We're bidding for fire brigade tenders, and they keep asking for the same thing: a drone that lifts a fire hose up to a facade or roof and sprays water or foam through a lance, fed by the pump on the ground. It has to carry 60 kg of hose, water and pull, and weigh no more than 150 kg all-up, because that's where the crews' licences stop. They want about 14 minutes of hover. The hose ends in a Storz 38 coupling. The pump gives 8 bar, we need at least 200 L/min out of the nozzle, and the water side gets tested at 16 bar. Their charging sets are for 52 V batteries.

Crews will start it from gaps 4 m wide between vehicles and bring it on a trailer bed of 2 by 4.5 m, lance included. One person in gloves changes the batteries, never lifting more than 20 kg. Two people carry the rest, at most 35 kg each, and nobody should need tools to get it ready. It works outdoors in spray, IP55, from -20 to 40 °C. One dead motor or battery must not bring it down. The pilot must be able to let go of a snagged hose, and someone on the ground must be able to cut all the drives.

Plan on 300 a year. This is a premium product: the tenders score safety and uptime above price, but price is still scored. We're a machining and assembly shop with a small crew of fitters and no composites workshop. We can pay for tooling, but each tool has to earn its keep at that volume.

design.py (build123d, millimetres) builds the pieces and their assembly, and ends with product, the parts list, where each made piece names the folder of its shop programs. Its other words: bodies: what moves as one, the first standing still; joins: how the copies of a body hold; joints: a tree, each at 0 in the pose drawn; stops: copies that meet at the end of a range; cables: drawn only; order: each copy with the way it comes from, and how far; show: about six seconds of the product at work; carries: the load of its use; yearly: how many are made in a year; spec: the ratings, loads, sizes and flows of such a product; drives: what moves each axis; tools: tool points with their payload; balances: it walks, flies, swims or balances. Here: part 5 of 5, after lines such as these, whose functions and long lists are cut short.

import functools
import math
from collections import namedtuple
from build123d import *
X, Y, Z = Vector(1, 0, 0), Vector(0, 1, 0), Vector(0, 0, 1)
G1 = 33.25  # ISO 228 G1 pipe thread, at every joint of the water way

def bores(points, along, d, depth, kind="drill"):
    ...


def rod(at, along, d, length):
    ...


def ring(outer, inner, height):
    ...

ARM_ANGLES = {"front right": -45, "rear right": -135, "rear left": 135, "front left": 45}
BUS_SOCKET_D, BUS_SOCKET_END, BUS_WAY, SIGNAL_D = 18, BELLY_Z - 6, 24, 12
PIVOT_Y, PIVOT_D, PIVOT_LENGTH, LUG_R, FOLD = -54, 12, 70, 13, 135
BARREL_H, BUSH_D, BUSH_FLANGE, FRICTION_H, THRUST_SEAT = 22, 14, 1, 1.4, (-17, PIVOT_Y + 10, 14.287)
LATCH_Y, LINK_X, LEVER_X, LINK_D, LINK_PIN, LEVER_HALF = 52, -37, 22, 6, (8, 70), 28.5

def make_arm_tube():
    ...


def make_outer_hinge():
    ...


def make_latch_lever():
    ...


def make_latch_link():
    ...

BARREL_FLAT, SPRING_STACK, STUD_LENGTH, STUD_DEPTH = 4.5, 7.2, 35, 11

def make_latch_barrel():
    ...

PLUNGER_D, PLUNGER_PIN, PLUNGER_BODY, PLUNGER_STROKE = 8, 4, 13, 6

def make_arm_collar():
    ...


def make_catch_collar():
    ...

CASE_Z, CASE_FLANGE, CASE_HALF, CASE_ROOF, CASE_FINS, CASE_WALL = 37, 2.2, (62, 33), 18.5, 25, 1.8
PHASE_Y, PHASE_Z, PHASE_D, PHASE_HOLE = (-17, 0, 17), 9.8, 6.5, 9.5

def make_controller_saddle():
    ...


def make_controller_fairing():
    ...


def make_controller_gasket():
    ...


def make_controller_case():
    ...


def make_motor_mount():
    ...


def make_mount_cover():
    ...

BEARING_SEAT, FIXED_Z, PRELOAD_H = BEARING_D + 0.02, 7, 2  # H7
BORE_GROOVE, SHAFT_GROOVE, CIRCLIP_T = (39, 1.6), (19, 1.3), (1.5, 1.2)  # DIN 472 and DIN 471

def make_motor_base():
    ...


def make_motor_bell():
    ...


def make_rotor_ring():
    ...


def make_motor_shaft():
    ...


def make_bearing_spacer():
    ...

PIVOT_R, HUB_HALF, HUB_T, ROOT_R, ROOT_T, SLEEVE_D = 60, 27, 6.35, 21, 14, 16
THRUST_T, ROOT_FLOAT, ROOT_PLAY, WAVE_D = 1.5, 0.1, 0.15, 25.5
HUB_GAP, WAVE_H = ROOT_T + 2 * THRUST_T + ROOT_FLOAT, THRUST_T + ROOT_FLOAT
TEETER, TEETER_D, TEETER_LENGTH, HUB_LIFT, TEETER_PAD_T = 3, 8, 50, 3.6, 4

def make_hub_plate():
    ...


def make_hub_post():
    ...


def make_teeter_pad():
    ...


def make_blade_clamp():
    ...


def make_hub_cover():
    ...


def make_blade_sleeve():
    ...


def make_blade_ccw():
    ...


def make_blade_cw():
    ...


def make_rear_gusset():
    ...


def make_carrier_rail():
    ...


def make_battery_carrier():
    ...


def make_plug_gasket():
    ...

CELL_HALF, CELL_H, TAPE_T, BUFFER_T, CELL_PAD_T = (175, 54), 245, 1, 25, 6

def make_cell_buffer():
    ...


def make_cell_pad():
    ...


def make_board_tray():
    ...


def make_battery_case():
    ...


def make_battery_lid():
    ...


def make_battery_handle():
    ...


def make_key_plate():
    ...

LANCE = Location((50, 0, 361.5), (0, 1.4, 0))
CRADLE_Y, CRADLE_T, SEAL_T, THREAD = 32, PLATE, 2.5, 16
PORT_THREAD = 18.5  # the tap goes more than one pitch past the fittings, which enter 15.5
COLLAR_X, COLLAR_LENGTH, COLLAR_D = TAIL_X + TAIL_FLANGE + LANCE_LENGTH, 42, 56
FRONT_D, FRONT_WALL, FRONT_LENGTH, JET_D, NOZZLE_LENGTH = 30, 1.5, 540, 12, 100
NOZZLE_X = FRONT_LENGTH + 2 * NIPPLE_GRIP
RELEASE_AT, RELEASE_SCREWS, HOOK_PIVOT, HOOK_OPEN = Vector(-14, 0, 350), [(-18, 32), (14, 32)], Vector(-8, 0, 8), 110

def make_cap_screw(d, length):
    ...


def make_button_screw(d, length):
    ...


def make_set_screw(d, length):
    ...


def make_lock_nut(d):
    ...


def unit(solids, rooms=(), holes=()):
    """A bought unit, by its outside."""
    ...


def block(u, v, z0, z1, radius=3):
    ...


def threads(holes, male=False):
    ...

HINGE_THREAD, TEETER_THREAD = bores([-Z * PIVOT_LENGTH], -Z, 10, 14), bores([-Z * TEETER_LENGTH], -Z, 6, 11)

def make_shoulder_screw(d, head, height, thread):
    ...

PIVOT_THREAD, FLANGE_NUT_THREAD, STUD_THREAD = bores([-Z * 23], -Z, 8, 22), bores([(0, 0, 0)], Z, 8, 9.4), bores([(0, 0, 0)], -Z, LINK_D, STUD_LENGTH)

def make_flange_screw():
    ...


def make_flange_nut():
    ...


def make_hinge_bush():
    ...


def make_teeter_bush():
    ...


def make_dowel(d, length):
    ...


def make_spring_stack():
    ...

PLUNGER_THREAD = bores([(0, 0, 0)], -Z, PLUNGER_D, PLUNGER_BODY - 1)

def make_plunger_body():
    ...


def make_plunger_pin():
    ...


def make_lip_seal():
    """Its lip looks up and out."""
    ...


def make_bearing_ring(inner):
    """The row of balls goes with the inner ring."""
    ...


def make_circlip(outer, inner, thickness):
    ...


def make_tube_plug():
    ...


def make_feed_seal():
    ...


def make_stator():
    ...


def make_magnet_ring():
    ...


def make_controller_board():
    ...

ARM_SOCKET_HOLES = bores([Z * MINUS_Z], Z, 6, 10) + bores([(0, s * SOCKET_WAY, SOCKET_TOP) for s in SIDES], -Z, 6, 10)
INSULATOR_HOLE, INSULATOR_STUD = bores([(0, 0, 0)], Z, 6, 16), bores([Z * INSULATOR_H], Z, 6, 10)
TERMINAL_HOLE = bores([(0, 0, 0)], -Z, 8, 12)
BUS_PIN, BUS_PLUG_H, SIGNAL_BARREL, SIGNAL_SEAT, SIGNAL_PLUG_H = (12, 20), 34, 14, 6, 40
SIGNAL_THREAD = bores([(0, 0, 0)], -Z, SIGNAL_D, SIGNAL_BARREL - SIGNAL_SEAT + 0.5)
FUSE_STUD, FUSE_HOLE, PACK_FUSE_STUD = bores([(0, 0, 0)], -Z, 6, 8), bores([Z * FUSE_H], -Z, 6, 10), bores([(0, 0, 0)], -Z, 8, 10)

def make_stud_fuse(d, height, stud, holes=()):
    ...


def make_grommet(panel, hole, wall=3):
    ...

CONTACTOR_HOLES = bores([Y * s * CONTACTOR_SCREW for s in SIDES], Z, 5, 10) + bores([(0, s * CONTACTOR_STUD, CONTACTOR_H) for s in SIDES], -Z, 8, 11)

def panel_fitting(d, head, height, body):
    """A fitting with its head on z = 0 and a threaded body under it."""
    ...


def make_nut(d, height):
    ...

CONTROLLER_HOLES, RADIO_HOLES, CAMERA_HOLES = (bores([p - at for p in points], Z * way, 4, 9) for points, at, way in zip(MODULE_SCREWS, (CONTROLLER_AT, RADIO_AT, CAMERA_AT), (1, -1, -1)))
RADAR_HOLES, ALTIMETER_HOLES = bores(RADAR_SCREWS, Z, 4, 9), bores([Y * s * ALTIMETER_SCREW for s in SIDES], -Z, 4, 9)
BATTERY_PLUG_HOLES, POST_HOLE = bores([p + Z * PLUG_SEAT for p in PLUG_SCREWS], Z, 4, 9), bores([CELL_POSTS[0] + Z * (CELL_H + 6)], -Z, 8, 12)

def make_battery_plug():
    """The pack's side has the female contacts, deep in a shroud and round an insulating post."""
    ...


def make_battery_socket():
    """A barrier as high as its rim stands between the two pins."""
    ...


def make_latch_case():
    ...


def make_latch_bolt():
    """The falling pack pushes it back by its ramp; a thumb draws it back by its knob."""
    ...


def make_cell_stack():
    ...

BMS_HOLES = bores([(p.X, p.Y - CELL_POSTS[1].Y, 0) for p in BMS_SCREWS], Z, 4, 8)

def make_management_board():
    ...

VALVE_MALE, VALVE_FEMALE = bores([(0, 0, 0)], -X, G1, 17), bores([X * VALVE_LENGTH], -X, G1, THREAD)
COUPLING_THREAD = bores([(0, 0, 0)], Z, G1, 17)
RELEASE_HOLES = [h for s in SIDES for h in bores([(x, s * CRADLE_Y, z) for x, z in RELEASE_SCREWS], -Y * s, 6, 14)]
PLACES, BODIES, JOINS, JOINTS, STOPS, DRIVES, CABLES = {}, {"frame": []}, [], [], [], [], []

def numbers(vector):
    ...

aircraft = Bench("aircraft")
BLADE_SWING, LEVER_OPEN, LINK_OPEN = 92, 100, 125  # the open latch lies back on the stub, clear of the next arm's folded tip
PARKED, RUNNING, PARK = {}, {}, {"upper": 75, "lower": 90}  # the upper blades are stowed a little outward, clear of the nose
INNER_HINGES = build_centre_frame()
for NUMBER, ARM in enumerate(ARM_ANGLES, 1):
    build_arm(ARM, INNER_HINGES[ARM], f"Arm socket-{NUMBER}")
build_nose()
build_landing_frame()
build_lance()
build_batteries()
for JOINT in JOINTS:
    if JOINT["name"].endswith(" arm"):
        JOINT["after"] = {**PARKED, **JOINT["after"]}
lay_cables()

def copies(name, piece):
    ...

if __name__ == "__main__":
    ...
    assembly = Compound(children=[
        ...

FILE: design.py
        *copies("Rear gusset", make_rear_gusset()),  # Rear gusset
        *copies("Carrier rail", make_carrier_rail()),  # Carrier rail
        *copies("Plain washer M4", ring(9, 4.3, 0.8)),  # Plain washer M4
        *copies("Plain washer M6", ring(12, 6.4, 1.6)),  # Plain washer M6
        *copies("Battery carrier", make_battery_carrier()),  # Battery carrier
        *copies("Key plate", make_key_plate()),  # Key plate
        *copies("Battery socket", make_battery_socket()),  # Battery socket
        *copies("Battery case", make_battery_case()),  # Battery case
        *copies("Foam tape", unit([block(170, 50, 0, TAPE_T)])),  # Foam tape
        *copies("Cell stack", make_cell_stack()),  # Cell stack
        *copies("Management board", make_management_board()),  # Management board
        *copies("Board tray", make_board_tray()),  # Board tray
        *copies("Pack fuse", make_stud_fuse(26, 22, PACK_FUSE_STUD)),  # Pack fuse
        *copies("Cell buffer", make_cell_buffer()),  # Cell buffer
        *copies("Cell pad", make_cell_pad()),  # Cell pad
        *copies("Battery lid", make_battery_lid()),  # Battery lid
        *copies("Battery handle", make_battery_handle()),  # Battery handle
        *copies("Large washer M5", ring(15, 5.3, 1.2)),  # Large washer M5
        *copies("Plug gasket", make_plug_gasket()),  # Plug gasket
        *copies("Battery plug", make_battery_plug()),  # Battery plug
        *copies("Relief vent", panel_fitting(16, 22, 5, 10)),  # Relief vent
        *copies("Charge button", panel_fitting(16, 19, 2, 22)),  # Charge button
        *copies("Lid nut", make_nut(16, 3)),  # Lid nut
        *copies("Latch case", make_latch_case()),  # Latch case
        *copies("Battery latch", make_latch_bolt()),  # Battery latch
        *copies("Wave spring washer", ring(WAVE_D, SLEEVE_D + 0.3, WAVE_H)),  # Wave spring washer
        *copies("Outer hinge", make_outer_hinge()),  # Outer hinge
        *copies("Lock magnet", unit([rod((0, 0, 0), Z, 6, 3)])),  # Lock magnet
        *copies("Hinge bush", make_hinge_bush()),  # Hinge bush
        *copies("Tube plug", make_tube_plug()),  # Tube plug
        *copies("Arm tube", make_arm_tube()),  # Arm tube
        *copies("Motor mount", make_motor_mount()),  # Motor mount
        *copies("Arm collar", make_arm_collar()),  # Arm collar
        *copies("Catch collar", make_catch_collar()),  # Catch collar
        *copies("Mount cover", make_mount_cover()),  # Mount cover
        *copies("Controller saddle", make_controller_saddle()),  # Controller saddle
        *copies("Controller fairing", make_controller_fairing()),  # Controller fairing
        *copies("Controller gasket", make_controller_gasket()),  # Controller gasket
        *copies("Controller case", make_controller_case()),  # Controller case
        *copies("Phase grommet", make_grommet(CASE_WALL, PHASE_HOLE, 1.5)),  # Phase grommet
        *copies("Feed seal", make_feed_seal()),  # Feed seal
        *copies("Controller board", make_controller_board()),  # Controller board
        *copies("Motor base", make_motor_base()),  # Motor base
        *copies("Bearing outer ring", make_bearing_ring(False)),  # Bearing outer ring
        *copies("Bearing inner ring", make_bearing_ring(True)),  # Bearing inner ring

        *copies("Bearing wave spring", ring(36.5, 31, PRELOAD_H)),  # Bearing wave spring
        *copies("Bore circlip", make_circlip(BORE_GROOVE[0] - 0.1, 33.4, CIRCLIP_T[0])),  # Bore circlip
        *copies("Shaft circlip", make_circlip(24.2, SHAFT_GROOVE[0] + 0.05, CIRCLIP_T[1])),  # Shaft circlip
        *copies("Bearing spacer", make_bearing_spacer()),  # Bearing spacer
        *copies("Lip seal", make_lip_seal()),  # Lip seal
        *copies("Motor shaft", make_motor_shaft()),  # Motor shaft
        *copies("Stator", make_stator()),  # Stator
        *copies("Motor bell", make_motor_bell()),  # Motor bell
        *copies("Rotor ring", make_rotor_ring()),  # Rotor ring
        *copies("Magnet ring", make_magnet_ring()),  # Magnet ring
        *copies("Hub plate", make_hub_plate()),  # Hub plate
        *copies("Hub post", make_hub_post()),  # Hub post
        *copies("Teeter pad", make_teeter_pad()),  # Teeter pad
        *copies("Teeter bush", make_teeter_bush()),  # Teeter bush
        *copies("Teeter screw", make_shoulder_screw(TEETER_D, 13, 5.5, TEETER_THREAD)),  # Teeter screw
        *copies("Blade clamp", make_blade_clamp()),  # Blade clamp
        *copies("Blade sleeve", make_blade_sleeve()),  # Blade sleeve
        *copies("Hub cover", make_hub_cover()),  # Hub cover
        *copies("Blade washer", ring(2 * ROOT_R, SLEEVE_D + 0.2, THRUST_T)),  # Blade washer
        *copies("Blade ring", ring(2 * ROOT_R, WAVE_D + 0.5, THRUST_T)),  # Blade ring
        *copies("Blade CW", make_blade_cw()),  # Blade CW
        *copies("Blade CCW", make_blade_ccw()),  # Blade CCW
        *copies("Hinge screw", make_shoulder_screw(PIVOT_D, 18, 5, HINGE_THREAD)),  # Hinge screw
        *copies("Hinge disc spring", ring(23, PIVOT_D + 0.2, FRICTION_H)),  # Hinge disc spring
        *copies("Latch lever", make_latch_lever()),  # Latch lever
        *copies("Latch barrel", make_latch_barrel()),  # Latch barrel
        *copies("Disc springs", make_spring_stack()),  # Disc springs
        *copies("Preload nut", make_nut(6, 6)),  # Preload nut
        *copies("Latch link", make_latch_link()),  # Latch link
        *copies("Link pin", make_dowel(*LINK_PIN)),  # Link pin
        *copies("Index plunger", make_plunger_body()),  # Index plunger
        *copies("Plunger pin", make_plunger_pin()),  # Plunger pin
        *copies("Button screw M3x12", make_button_screw(3, 12)),  # Button screw M3x12
        *copies("Button screw M3x6 locking patch", make_button_screw(3, 6)),  # Button screw M3x6 locking patch
        *copies("Button screw M4x10 locking patch", make_button_screw(4, 10)),  # Button screw M4x10 locking patch
        *copies("Button screw M4x16", make_button_screw(4, 16)),  # Button screw M4x16
        *copies("Button screw M4x35 locking patch", make_button_screw(4, 35)),  # Button screw M4x35 locking patch
        *copies("Button screw M4x8 locking patch", make_button_screw(4, 8)),  # Button screw M4x8 locking patch
        *copies("Button screw M5x10 thread lock", make_button_screw(5, 10)),  # Button screw M5x10 thread lock
        *copies("Button screw M5x12", make_button_screw(5, 12)),  # Button screw M5x12
        *copies("Button screw M5x12 thread lock", make_button_screw(5, 12)),  # Button screw M5x12 thread lock
        *copies("Button screw M5x16", make_button_screw(5, 16)),  # Button screw M5x16
        *copies("Button screw M5x20", make_button_screw(5, 20)),  # Button screw M5x20
        *copies("Button screw M5x30", make_button_screw(5, 30)),  # Button screw M5x30
        *copies("Button screw M6x10 thread lock", make_button_screw(6, 10)),  # Button screw M6x10 thread lock
        *copies("Button screw M6x12 thread lock", make_button_screw(6, 12)),  # Button screw M6x12 thread lock
        *copies("Button screw M6x16 thread lock", make_button_screw(6, 16)),  # Button screw M6x16 thread lock
        *copies("Button screw M6x45", make_button_screw(6, 45)),  # Button screw M6x45
        *copies("Button screw M8x12 thread lock", make_button_screw(8, 12)),  # Button screw M8x12 thread lock
        *copies("Cap screw M4x16 thread lock", make_cap_screw(4, 16)),  # Cap screw M4x16 thread lock
        *copies("Cap screw M5x30 thread lock", make_cap_screw(5, 30)),  # Cap screw M5x30 thread lock
        *copies("Cap screw M5x90", make_cap_screw(5, 90)),  # Cap screw M5x90
        *copies("Cap screw M6x12 thread lock", make_cap_screw(6, 12)),  # Cap screw M6x12 thread lock
        *copies("Cap screw M6x25 thread lock", make_cap_screw(6, 25)),  # Cap screw M6x25 thread lock
        *copies("Cap screw M6x20 thread lock", make_cap_screw(6, 20)),  # Cap screw M6x20 thread lock
        *copies("Flange screw M8x45", make_flange_screw()),  # Flange screw M8x45
        *copies("Lock nut M10", make_lock_nut(10)),  # Lock nut M10
        *copies("Lock nut M3", make_lock_nut(3)),  # Lock nut M3
        *copies("Lock nut M4", make_lock_nut(4)),  # Lock nut M4
        *copies("Lock nut M5", make_lock_nut(5)),  # Lock nut M5
        *copies("Lock nut M6", make_lock_nut(6)),  # Lock nut M6
        *copies("Flange nut M8", make_flange_nut()),  # Flange nut M8
        *copies("Set screw M6x12 thread lock", make_set_screw(6, 12)),  # Set screw M6x12 thread lock
        *copies("Link stud", unit([rod((0, 0, 0), -Z, LINK_D, STUD_LENGTH)])),  # Link stud
        *copies("Set screw M6x20 thread lock", make_set_screw(6, 20)),  # Set screw M6x20 thread lock
    ])

AL6061, AL7075, AL5052, A380 = "aluminium 6061-T6", "aluminium 7075-T6", "aluminium 5052-H32", "aluminium A380"
STAINLESS, NYLON, ASA, EPDM = "stainless steel 304", "PA6-GF30", "ASA", "rubber EPDM"
BLACK, SLATE, CARBON, POWDER = "#26282b anodised", "#585b60 anodised", "#222426 plastic", "#2b2d30 paint"
WHITE, PALE, GREY, DARK = "#dfe0e2 plastic", "#c4c6c9 plastic", "#585b60 plastic", "#313337 plastic"
STANDARDS = {"Cap screw": "ISO4762", "Button screw": "ISO7380", "Set screw": "ISO4026", "Lock nut": "ISO10511"}
FASTENERS = {name: {"bought": f"{standard} {name.split()[2]}", "material": STAINLESS, "finish": "stainless steel"} for name in PLACES for kind, standard in STANDARDS.items() if name.startswith(kind)}


def made(folder, material, finish):
    return {"folder": folder, "material": material, "finish": finish, **PLANNED_THREADS.get(folder, {})}


def bought(sold_as, finish, grams=None, **more):
    return {"bought": sold_as, "finish": finish, **({"grams": grams} if grams else {}), **more}


def m12_socket(code):
    return bought(f"panel socket M12 x 1, {code}-coded, four poles, 60 V 4 A, IP67", "nickel", 8, threads=threads(bores([(0, 0, 0)], -Z, SIGNAL_D, SIGNAL_BARREL), True))


def m12_plug(code):
    return bought(f"keyed cable plug M12 x 1, {code}-coded, four poles, 60 V 4 A, IP67, with a ratchet ring", "black plastic", 10, threads=threads(SIGNAL_THREAD))


def turning(turns):
    return {rotor: 360 * turns * spin for rotor, spin in RUNNING.items()}


def on_each_arm(joint, value):
    return {f"{name} {joint}": value for name in ARM_ANGLES}


PLANNED_THREADS = {
    "lance_collar": {"threads": threads(bores([Z * COLLAR_LENGTH], -Z, G1, PORT_THREAD))},
    "nozzle": {"threads": threads(bores([(0, 0, 0)], Z, G1, PORT_THREAD))},
    "lance_nipple": {"threads": threads(bores([(0, 0, 0)], -Z, G1, THREAD), True)},
}
JET = (LANCE * Pos(COLLAR_X + COLLAR_LENGTH + NOZZLE_X + NOZZLE_LENGTH - 4, 0)).position
HOOK = RELEASE_AT + HOOK_PIVOT + Vector(-1, 0, -27)
STOWED = {**PARKED, **{rotor: PARKED[rotor] + angle for rotor, angle in turning(6).items()}}

product = {
    "name": "Firefighting multirotor drone with hose lance",
    "yearly": 300,
    "pieces": {
        "Belly plate": made("belly_plate", AL7075, BLACK),
        "Frame corner": made("frame_corner", AL6061, SLATE),
        "Stub collar": made("stub_collar", AL6061, BLACK),
        "Inner hinge": made("inner_hinge", A380, POWDER),
        "Lead guide": made("lead_guide", "TPU", "black rubber"),
        "Frame beam": made("frame_beam", AL6061, SLATE),
        "Minus plate": made("minus_plate", "copper", "tin"),
        "Plus plate": made("plus_plate", "copper", "tin"),
        "Deck plate": made("deck_plate", AL6061, BLACK),
        "Distribution board": made("distribution_board", "FR4", "green plastic"),
        "Nose gasket": made("nose_gasket", "foam", "black foam"),  # closed-cell EPDM sponge
        "Nose cover": made("nose_cover", ASA, PALE),
        "Radome": made("radome", ASA, "#63666a plastic"),
        "Nose tub": made("nose_tub", ASA, PALE),
        "Rear hood": made("rear_hood", ASA, GREY),
        "Left side pod": made("left_side_pod", ASA, GREY),
        "Right side pod": made("right_side_pod", ASA, GREY),
        "Left landing bracket": made("left_landing_bracket", AL6061, BLACK),
        "Rear left leg": made("rear_left_leg", AL6061, BLACK),
        "Skid tube": made("skid_tube", AL6061, BLACK),
        "Front left leg": made("front_left_leg", AL6061, BLACK),
        "Left side bracket": made("left_side_bracket", A380, "#585b60 paint"),
        "Right side bracket": made("right_side_bracket", A380, "#585b60 paint"),
        "Foot": made("foot", NYLON, DARK),
        "Foot pad": made("foot_pad", EPDM, "black rubber"),
        "Foot clamp": made("foot_clamp", NYLON, DARK),
        "Right landing bracket": made("right_landing_bracket", AL6061, BLACK),
        "Rear right leg": made("rear_right_leg", AL6061, BLACK),
        "Front right leg": made("front_right_leg", AL6061, BLACK),
        "Rear stay": made("rear_stay", AL6061, BLACK),
        "Power box": made("power_box", AL5052, SLATE),
        "Power box lid": made("power_box_lid", AL5052, SLATE),
        "Inlet block": made("inlet_block", AL6061, BLACK),
        "Lance tail": made("lance_tail", AL6061, BLACK),
        "Lance clamp": made("lance_clamp", AL6061, BLACK),
        "Lance collar": made("lance_collar", AL6061, BLACK),
        "Front tube": made("front_tube", AL6061, SLATE),
        "Lance nipple": made("lance_nipple", AL6061, BLACK),
        "Nozzle": made("nozzle", AL6061, BLACK),
        "Cradle plate": made("cradle_plate", AL6061, BLACK),
        "Cradle spacer": made("cradle_spacer", AL6061, SLATE),
        "Front cross tube": made("front_cross_tube", AL6061, SLATE),
        "Rear cross tube": made("rear_cross_tube", AL6061, SLATE),
        "Crush sleeve": made("crush_sleeve", AL6061, "aluminium"),
        "Front gusset": made("front_gusset", AL6061, BLACK),
        "Tube strap": made("tube_strap", AL6061, SLATE),
        "Rear gusset": made("rear_gusset", AL6061, BLACK),
        "Carrier rail": made("carrier_rail", AL5052, BLACK),
        "Battery carrier": made("battery_carrier", NYLON, GREY),
        "Key plate": made("key_plate", AL6061, BLACK),
        "Battery case": made("battery_case", "PC-ABS V0", WHITE),
        "Cell buffer": made("cell_buffer", "foam", "black foam"),  # closed-cell silicone sponge
        "Cell pad": made("cell_pad", "foam", "black foam"),  # closed-cell silicone sponge
        "Board tray": made("board_tray", AL5052, "aluminium"),
        "Battery lid": made("battery_lid", "PC-ABS V0", WHITE),
        "Plug gasket": made("plug_gasket", "foam", "black foam"),  # closed-cell EPDM sponge
        "Battery handle": made("battery_handle", AL5052, BLACK),
        "Outer hinge": made("outer_hinge", A380, POWDER),
        "Motor mount": made("motor_mount", AL6061, BLACK),
        "Arm collar": made("arm_collar", AL6061, BLACK),
        "Mount cover": made("mount_cover", ASA, DARK),
        "Controller saddle": made("controller_saddle", NYLON, DARK),
        "Controller fairing": made("controller_fairing", ASA, "#45484c plastic"),
        "Controller gasket": made("controller_gasket", "foam", "black foam"),  # closed-cell EPDM sponge
        "Controller case": made("controller_case", A380, POWDER),
        "Motor base": made("motor_base", A380, "#55585c paint"),
        "Bearing spacer": made("bearing_spacer", AL6061, "aluminium"),
        "Motor shaft": made("motor_shaft", "alloy steel 42CrMo4", "nickel"),
        "Motor bell": made("motor_bell", A380, POWDER),
        "Rotor ring": made("rotor_ring", "mild steel S235", "#dcdcdc paint"),
        "Hub plate": made("hub_plate", AL7075, BLACK),
        "Hub post": made("hub_post", AL7075, "aluminium"),
        "Teeter pad": made("teeter_pad", EPDM, "black rubber"),
        "Blade clamp": made("blade_clamp", AL7075, BLACK),
        "Blade sleeve": made("blade_sleeve", "alloy steel 42CrMo4", "nickel"),
        "Hub cover": made("hub_cover", ASA, DARK),
        "Latch lever": made("latch_lever", A380, "#585b60 paint"),
        "Latch link": made("latch_link", A380, POWDER),
        "Catch collar": made("catch_collar", AL6061, BLACK),
        "Latch barrel": made("latch_barrel", "alloy steel 42CrMo4", "nickel"),
        "Lock sensor": bought("Hall lock sensor 6 x 10, 5 V", "black plastic", 2),
        "Stub tube": bought("roll-wrapped carbon tube 66 x 62 with a glass outer ply, cut and drilled", CARBON, 254, material="carbon fibre"),
        "Arm tube": bought("roll-wrapped carbon tube 60 x 56 with a glass outer ply, cut and drilled", CARBON, 341, material="carbon fibre"),
        "Blade CW": bought("carbon-epoxy folding propeller blade 62 inch, clockwise, with a bushed root, in balanced pairs", GREY, 250, material="carbon fibre"),
        "Blade CCW": bought("carbon-epoxy folding propeller blade 62 inch, anticlockwise, with a bushed root, in balanced pairs", GREY, 250, material="carbon fibre"),
        "Beam grommet": bought("grommet 10 x 16 x 2", "black rubber", 2, material=EPDM),
        "Stop button": bought("emergency stop button 16 mm, two opening contacts, 60 V 3 A, IP65", "red plastic", 25, threads=threads(bores([(0, 0, 0)], -Z, 16, 14), True)),
        "Stop button nut": bought("panel nut M16 x 1", "black plastic", 2, threads=threads(bores([(0, 0, 0)], Z, 16, 3))),
        "Belly grommet": bought("grommet 18 x 24 x 1.9", "black rubber", 3, material=EPDM),
        "Signal socket": m12_socket("A"),
        "Signal socket B": m12_socket("B"),
        "Signal socket C": m12_socket("C"),
        "Signal socket D": m12_socket("D"),
        "Signal socket P": m12_socket("P"),
        "Socket nut": bought("panel nut M12 x 1", "nickel", 2, threads=threads(bores([(0, 0, 0)], Z, SIGNAL_D, 3))),
        "Signal plug": m12_plug("A"),
        "Signal plug B": m12_plug("B"),
        "Signal plug C": m12_plug("C"),
        "Signal plug D": m12_plug("D"),
        "Signal plug P": m12_plug("P"),
        "Minus socket": bought("insulated bus socket M8, 36 long, 60 V 400 A, 800 A for 60 s, IP67", "black plastic", 28, threads=threads(TERMINAL_HOLE)),
        "Plus socket": bought("insulated bus socket M8, 68 long, 60 V 400 A, 800 A for 60 s, IP67", "red plastic", 50, threads=threads(TERMINAL_HOLE)),
        "Bus plug": bought("latching crimp plug 35 mm2, keyed for its pole, 60 V 400 A, 800 A for 60 s, IP67", "orange plastic", 30),
        "Arm socket": bought("keyed two-way power and signal socket 60 V 2 x 200 A, latching", "black plastic", 78, threads=threads(ARM_SOCKET_HOLES)),
        "Insulator": bought("stand-off insulator M6 x 28", "red plastic", 20, threads=threads(INSULATOR_HOLE) + threads(INSULATOR_STUD, True)),
        "Arm fuse": bought("stud fuse M6, 200 A 80 V", "white plastic", 12, threads=threads(FUSE_STUD, True) + threads(FUSE_HOLE)),
        "Arm plug": bought("keyed power and signal plug 60 V 200 A, latching", "orange plastic", 32),
        "Clinch nut M4": bought("CLINCH M4", "stainless steel"),
        "Clinch nut M5": bought("CLINCH M5", "stainless steel"),
        "Board stand-off": bought("STANDOFF M3x10", "stainless steel"),
        "Deck grommet": bought("grommet 26 x 32 x 2.3", "black rubber", 4, material=EPDM),
        "Flight controller": bought("flight controller with inertial unit, barometer and RTK receiver, 5 V 3 W, with two plugs keyed differently", "black plastic", 110, threads=threads(CONTROLLER_HOLES)),
        "Radio module": bought("control and video radio 12 V 8 W", "aluminium", 140, threads=threads(RADIO_HOLES)),
        "Camera unit": bought("zoom and 640 x 512 thermal camera 12 V 6 W", "black plastic", 260, threads=threads(CAMERA_HOLES)),
        "Cut-off receiver": bought("flight termination receiver with its own aerial and two opening relay contacts 60 V 2 A, 5 V 0.5 W, self-adhesive", "black plastic", 35),
        "Satellite antenna": bought("RTK satellite antenna 76 x 15, self-adhesive", "#77797c plastic", 60),
        "Radar": bought("scanning millimetre-wave radar 12 V 10 W", "black plastic", 520, threads=threads(RADAR_HOLES)),
        "Vision camera": bought("fisheye vision camera 5 V 1 W, IP67, self-adhesive", "#303236 plastic", 14),
        "Camera window": bought("camera window 26 x 2.5", "clear", 3, material="glass"),
        "Thermal window": bought("coated germanium infrared window 26 x 2.5", "#3b3f4a plastic", 7),
        "Nose vent": bought("louvred membrane vent 26 x 20, IP66, self-adhesive", DARK, 3),
        "Altimeter radar": bought("downward radar altimeter 12 V 3 W, IP67", "black plastic", 90, threads=threads(ALTIMETER_HOLES)),
        "Link antenna": bought("dipole link antenna 2.4 and 5.8 GHz, self-adhesive", "black plastic", 12),
        "Lead clip": bought("self-adhesive cable clip 3.6", "black plastic", 0.5),
        "Leg clip": bought("coated pipe clip DIN 3016, 32 x 15 x 0.8", "#26282b paint", 12, material=STAINLESS, flexible=True),
        "Bundle clip": bought("self-adhesive cable clip 9", "black plastic", 1),
        "Loom clip": bought("self-adhesive stand-off cable clip 24", "black plastic", 3),
        "Box grommet": bought("split grommet 12 x 20 x 1.2", "black rubber", 2, material=EPDM),
        "Lid grommet": bought("split grommet 12 x 20 x 0.8", "black rubber", 2, material=EPDM),
        "Contactor": bought("sealed contactor 60 V 500 A, 800 A for 60 s, normally open, with precharge; coil 36 to 60 V with economiser, 30 W to pull in and 2 W to hold", "black plastic", 280, threads=threads(CONTACTOR_HOLES)),
        "Cable lug": bought("crimp lug 35 mm2 M8", "tin", 16, material="copper"),
        "Vent plug": bought("snap-in membrane vent plug 12", "black plastic", 2),
        "Bonded seal": bought("bonded seal G1", "stainless steel", 9),
        "Hose coupling": bought("Storz 38 fire coupling on a G1 pressure-balanced breakaway swivel, 16 bar", "aluminium", 380, material=AL6061, threads=threads(COUPLING_THREAD, True)),
        "Valve body": bought("servo actuator 12 V 10 W with position encoder, on a ball valve DN25 G1 16 bar with a union end", "black plastic", 700, threads=threads(VALVE_MALE, True) + threads(VALVE_FEMALE)),
        "Valve ball": bought("servo actuator 12 V 10 W with position encoder, on a ball valve DN25 G1 16 bar with a union end", "stainless steel", 110),
        "Lance tube": bought("lined carbon tube 46 x 42, ribbed twill weave, 16 bar", "#1b1c1e plastic", 930, material="carbon fibre"),
        "Nipple O-ring": bought("ORING 24x2", "black rubber", material=EPDM),
        "Hose release": bought("servo release hook 200 kg, worm drive 36 to 60 V 30 W, with position encoder", "aluminium", 290, threads=threads(RELEASE_HOLES)),
        "Release hook": bought("servo release hook 200 kg, worm drive 36 to 60 V 30 W, with position encoder", "stainless steel", 70),
        "Plain washer M4": bought("ISO7089 M4", "stainless steel", material=STAINLESS),
        "Plain washer M6": bought("ISO7089 M6", "stainless steel", material=STAINLESS),
        "Flange screw M8x45": bought("hexagon flange screw DIN 6921 M8 x 45, 10.9, zinc flake", "zinc steel", 25, material="alloy steel 42CrMo4", threads=threads(PIVOT_THREAD, True)),
        "Flange nut M8": bought("all-metal flange lock nut DIN 6927 M8, class 10, zinc flake", "zinc steel", 8, material="alloy steel 42CrMo4", threads=threads(FLANGE_NUT_THREAD)),
        "Link stud": bought("stud bolt DIN 976 M6 x 35, 10.9, zinc flake, with a locking patch", "zinc steel", 6, material="alloy steel 42CrMo4", threads=threads(STUD_THREAD, True)),
        "Battery socket": bought("battery socket 60 V 400 A, 800 A for 60 s, keyed, floating, drained, with signal contacts that break first", "black plastic", 90),
        "Foam tape": bought("double-sided acrylic foam tape 100 x 1", "grey foam", 20, material="foam"),
        "Cell stack": bought("lithium-ion battery, 14 pouch cells, 52 V 41 Ah", "aluminium", 12900, threads=threads(POST_HOLE)),
        "Management board": bought("battery protection and management board 14S, 400 A, 800 A for 60 s, with thermistors, sense leads and a protected auxiliary output", "green plastic", 290, threads=threads(BMS_HOLES)),
        "Pack fuse": bought("stud fuse M8 with a crimp barrel, 400 A 80 V", "white plastic", 45, threads=threads(PACK_FUSE_STUD, True)),
        "Large washer M5": bought("large washer ISO 7093 M5", "stainless steel", 1.4, material=STAINLESS),
        "Battery plug": bought("finger-safe battery plug 60 V 400 A, 800 A for 60 s, keyed, with signal contacts", "#2c2e31 plastic", 150, threads=threads(BATTERY_PLUG_HOLES)),
        "Relief vent": bought("membrane relief vent M16 x 1, bursts at 0.1 bar", "#c4c6c9 plastic", 5, threads=threads(bores([(0, 0, 0)], -Z, 16, 10), True)),
        "Charge button": bought("push button 16 mm with four charge lamps, 5 V, IP67", "#2c2e31 plastic", 8, threads=threads(bores([(0, 0, 0)], -Z, 16, 14), True)),
        "Lid nut": bought("panel nut M16 x 1", "black plastic", 2, threads=threads(bores([(0, 0, 0)], Z, 16, 3))),
        "Latch case": bought("spring slam latch 14 mm, stroke 8, 15 N, holds 1500 N", "black plastic", 25),
        "Battery latch": bought("spring slam latch 14 mm, stroke 8, 15 N, holds 1500 N", "stainless steel", 20),
        "Wave spring washer": bought("wave spring washer 16.3 x 25.5 x 0.6, 2.05 free, 300 N at 1.6", "stainless steel", 1.4, material="stainless spring steel 301"),
        "Lock magnet": bought("MAGNET 6x3", "nickel"),
        "Hinge bush": bought("flanged plain bush 12 x 14 x 12", "bronze", 6, material="phosphor bronze"),
        "Tube plug": bought("tube plug 56", "black plastic", 4),
        "Phase grommet": bought("grommet 6.5 x 9.5 x 1.8", "black rubber", 0.5, material=EPDM),
        "Feed seal": bought("sealing insert 21.2 x 4 for three leads", "black rubber", 1, material=EPDM),
        "Controller board": bought("sensorless motor controller board 80 V 200 A, 250 A phase peak, with an input current limit, PWM, CAN and clamp terminals", "green plastic", 130),
        "Bearing outer ring": bought("BEARING 6904-2RS", "steel", 19),
        "Bearing inner ring": bought("BEARING 6904-2RS", "steel", 18),
        "Lip seal": bought("rotary lip seal 25 x 32 x 4, NBR", "black rubber", 3, material="rubber NBR"),
        "Bearing wave spring": bought("bearing preload wave spring 31 x 36.5, 3.5 free, 100 N at 2", "stainless steel", 1, material="stainless spring steel 301"),
        "Bore circlip": bought("circlip DIN 472 37 x 1.5", "blackened steel", 3.7, material="spring steel", flexible=True),
        "Shaft circlip": bought("circlip DIN 471 20 x 1.2", "blackened steel", 1.3, material="spring steel"),
        "Stator": bought("frameless outrunner motor 155 x 16, 36N42P, 52 V 6600 W, 60 rpm/V", "copper", 930),
        "Magnet ring": bought("frameless outrunner motor 155 x 16, 36N42P, 52 V 6600 W, 60 rpm/V", "nickel", 260),
        "Blade washer": bought("thrust washer 16 x 42 x 1.5, filament-wound composite with a PTFE face", "#8a7f6b plastic", 3.3),
        "Blade ring": bought("thrust washer 26 x 42 x 1.5, filament-wound composite with a PTFE face", "#8a7f6b plastic", 2.4),
        "Hinge screw": bought("low-head shoulder screw 12 x 70 M10, 12.9, black zinc flake", "blackened steel", 78, material="alloy steel 42CrMo4", threads=threads(HINGE_THREAD, True)),
        "Teeter bush": bought("dry-running plain bush 8 x 10 x 12, fibre-filled polymer with solid lubricant, 80 MPa", "#45484c plastic", 0.5),
        "Teeter screw": bought("shoulder screw ISO 7379 8 x 50 M6, 12.9, zinc flake", "zinc steel", 26, material="alloy steel 42CrMo4", threads=threads(TEETER_THREAD, True)),
        "Hinge disc spring": bought("disc spring washer 12.2 x 23 x 1.25, 1.85 free, 2300 N at 1.4", "stainless steel", 2.9, material="stainless spring steel 301"),
        "Disc springs": bought("four conical spring washers DIN 6796 M6 in series, zinc flake, 8 free, 4300 N at 7.2", "zinc steel", 6, material="spring steel"),
        "Preload nut": bought("all-metal lock nut DIN 980 V M6, class 10", "zinc steel", 2.5, material="alloy steel 42CrMo4", threads=threads(bores([(0, 0, 0)], Z, 6, 6))),
        "Link pin": bought("hardened dowel pin ISO 8734, 8 m6 x 70", "stainless steel", 27, material="stainless steel 420"),
        "Index plunger": bought("spring index plunger M8, pin 4, stroke 6, 10 N, with a locking patch", "blackened steel", 6, threads=threads(PLUNGER_THREAD, True)),
        "Plunger pin": bought("spring index plunger M8, pin 4, stroke 6, 10 N, with a locking patch", "black plastic", 3),
        **FASTENERS,
    },
    "bodies": BODIES,
    "joins": JOINS,
    "joints": JOINTS,
    "stops": STOPS,
    "drives": DRIVES,
    "cables": CABLES,  # supply rails: see lay_cables
    "order": aircraft.steps,
    "balances": True,
    "tools": [{"on": "Release hook-1", "at": numbers(HOOK), "payload_kg": 60}],
    "carries": [{"on": ["Release hook-1"], "newtons": 600}],
    "show": [
        {"move": {**turning(1), "valve": 90}, "seconds": 1},
        {"move": {**turning(5), "valve": 0}, "seconds": 2, "steady": True},
        {"move": {**{rotor: STOWED[rotor] for rotor in RUNNING}, "valve": 90, "release": HOOK_OPEN}, "seconds": 1},
        {"move": on_each_arm("catch", PLUNGER_STROKE), "seconds": 0.2},
        {"move": {**STOWED, **on_each_arm("lever", LEVER_OPEN)}, "seconds": 0.8},
        {"move": on_each_arm("link", LINK_OPEN), "seconds": 0.5},
        {"move": on_each_arm("arm", FOLD), "seconds": 1.5},
        {"move": on_each_arm("catch", 0), "seconds": 0.2},
    ],
    "spec": {
        # An estimate: airframe 55 kg, two batteries of 14.7 kg, water system and hose release 5.6 kg.
        "grams": 90000,
        "volts": 52, "watts": 18000, "run_hours": 0.23, "ip": 55, "use": "aircraft, outdoor", "celsius": [-20, 40], "rpm": 1800,
        "loads": [{"in": "Lance tube-1", "bar": 16}, {"on": "Nozzle-1", "newtons": 180, "way": [-1, 0, 0]}],  # test pressure, and the jet's recoil
        "flows": [{"of": "water", "bar": 8, "in": numbers((LANCE * Pos(0, 0, -98)).position), "out": numbers(JET), "open": {"valve": 0}, "shut": {"valve": 90}, "bore": 11}],
    },
}
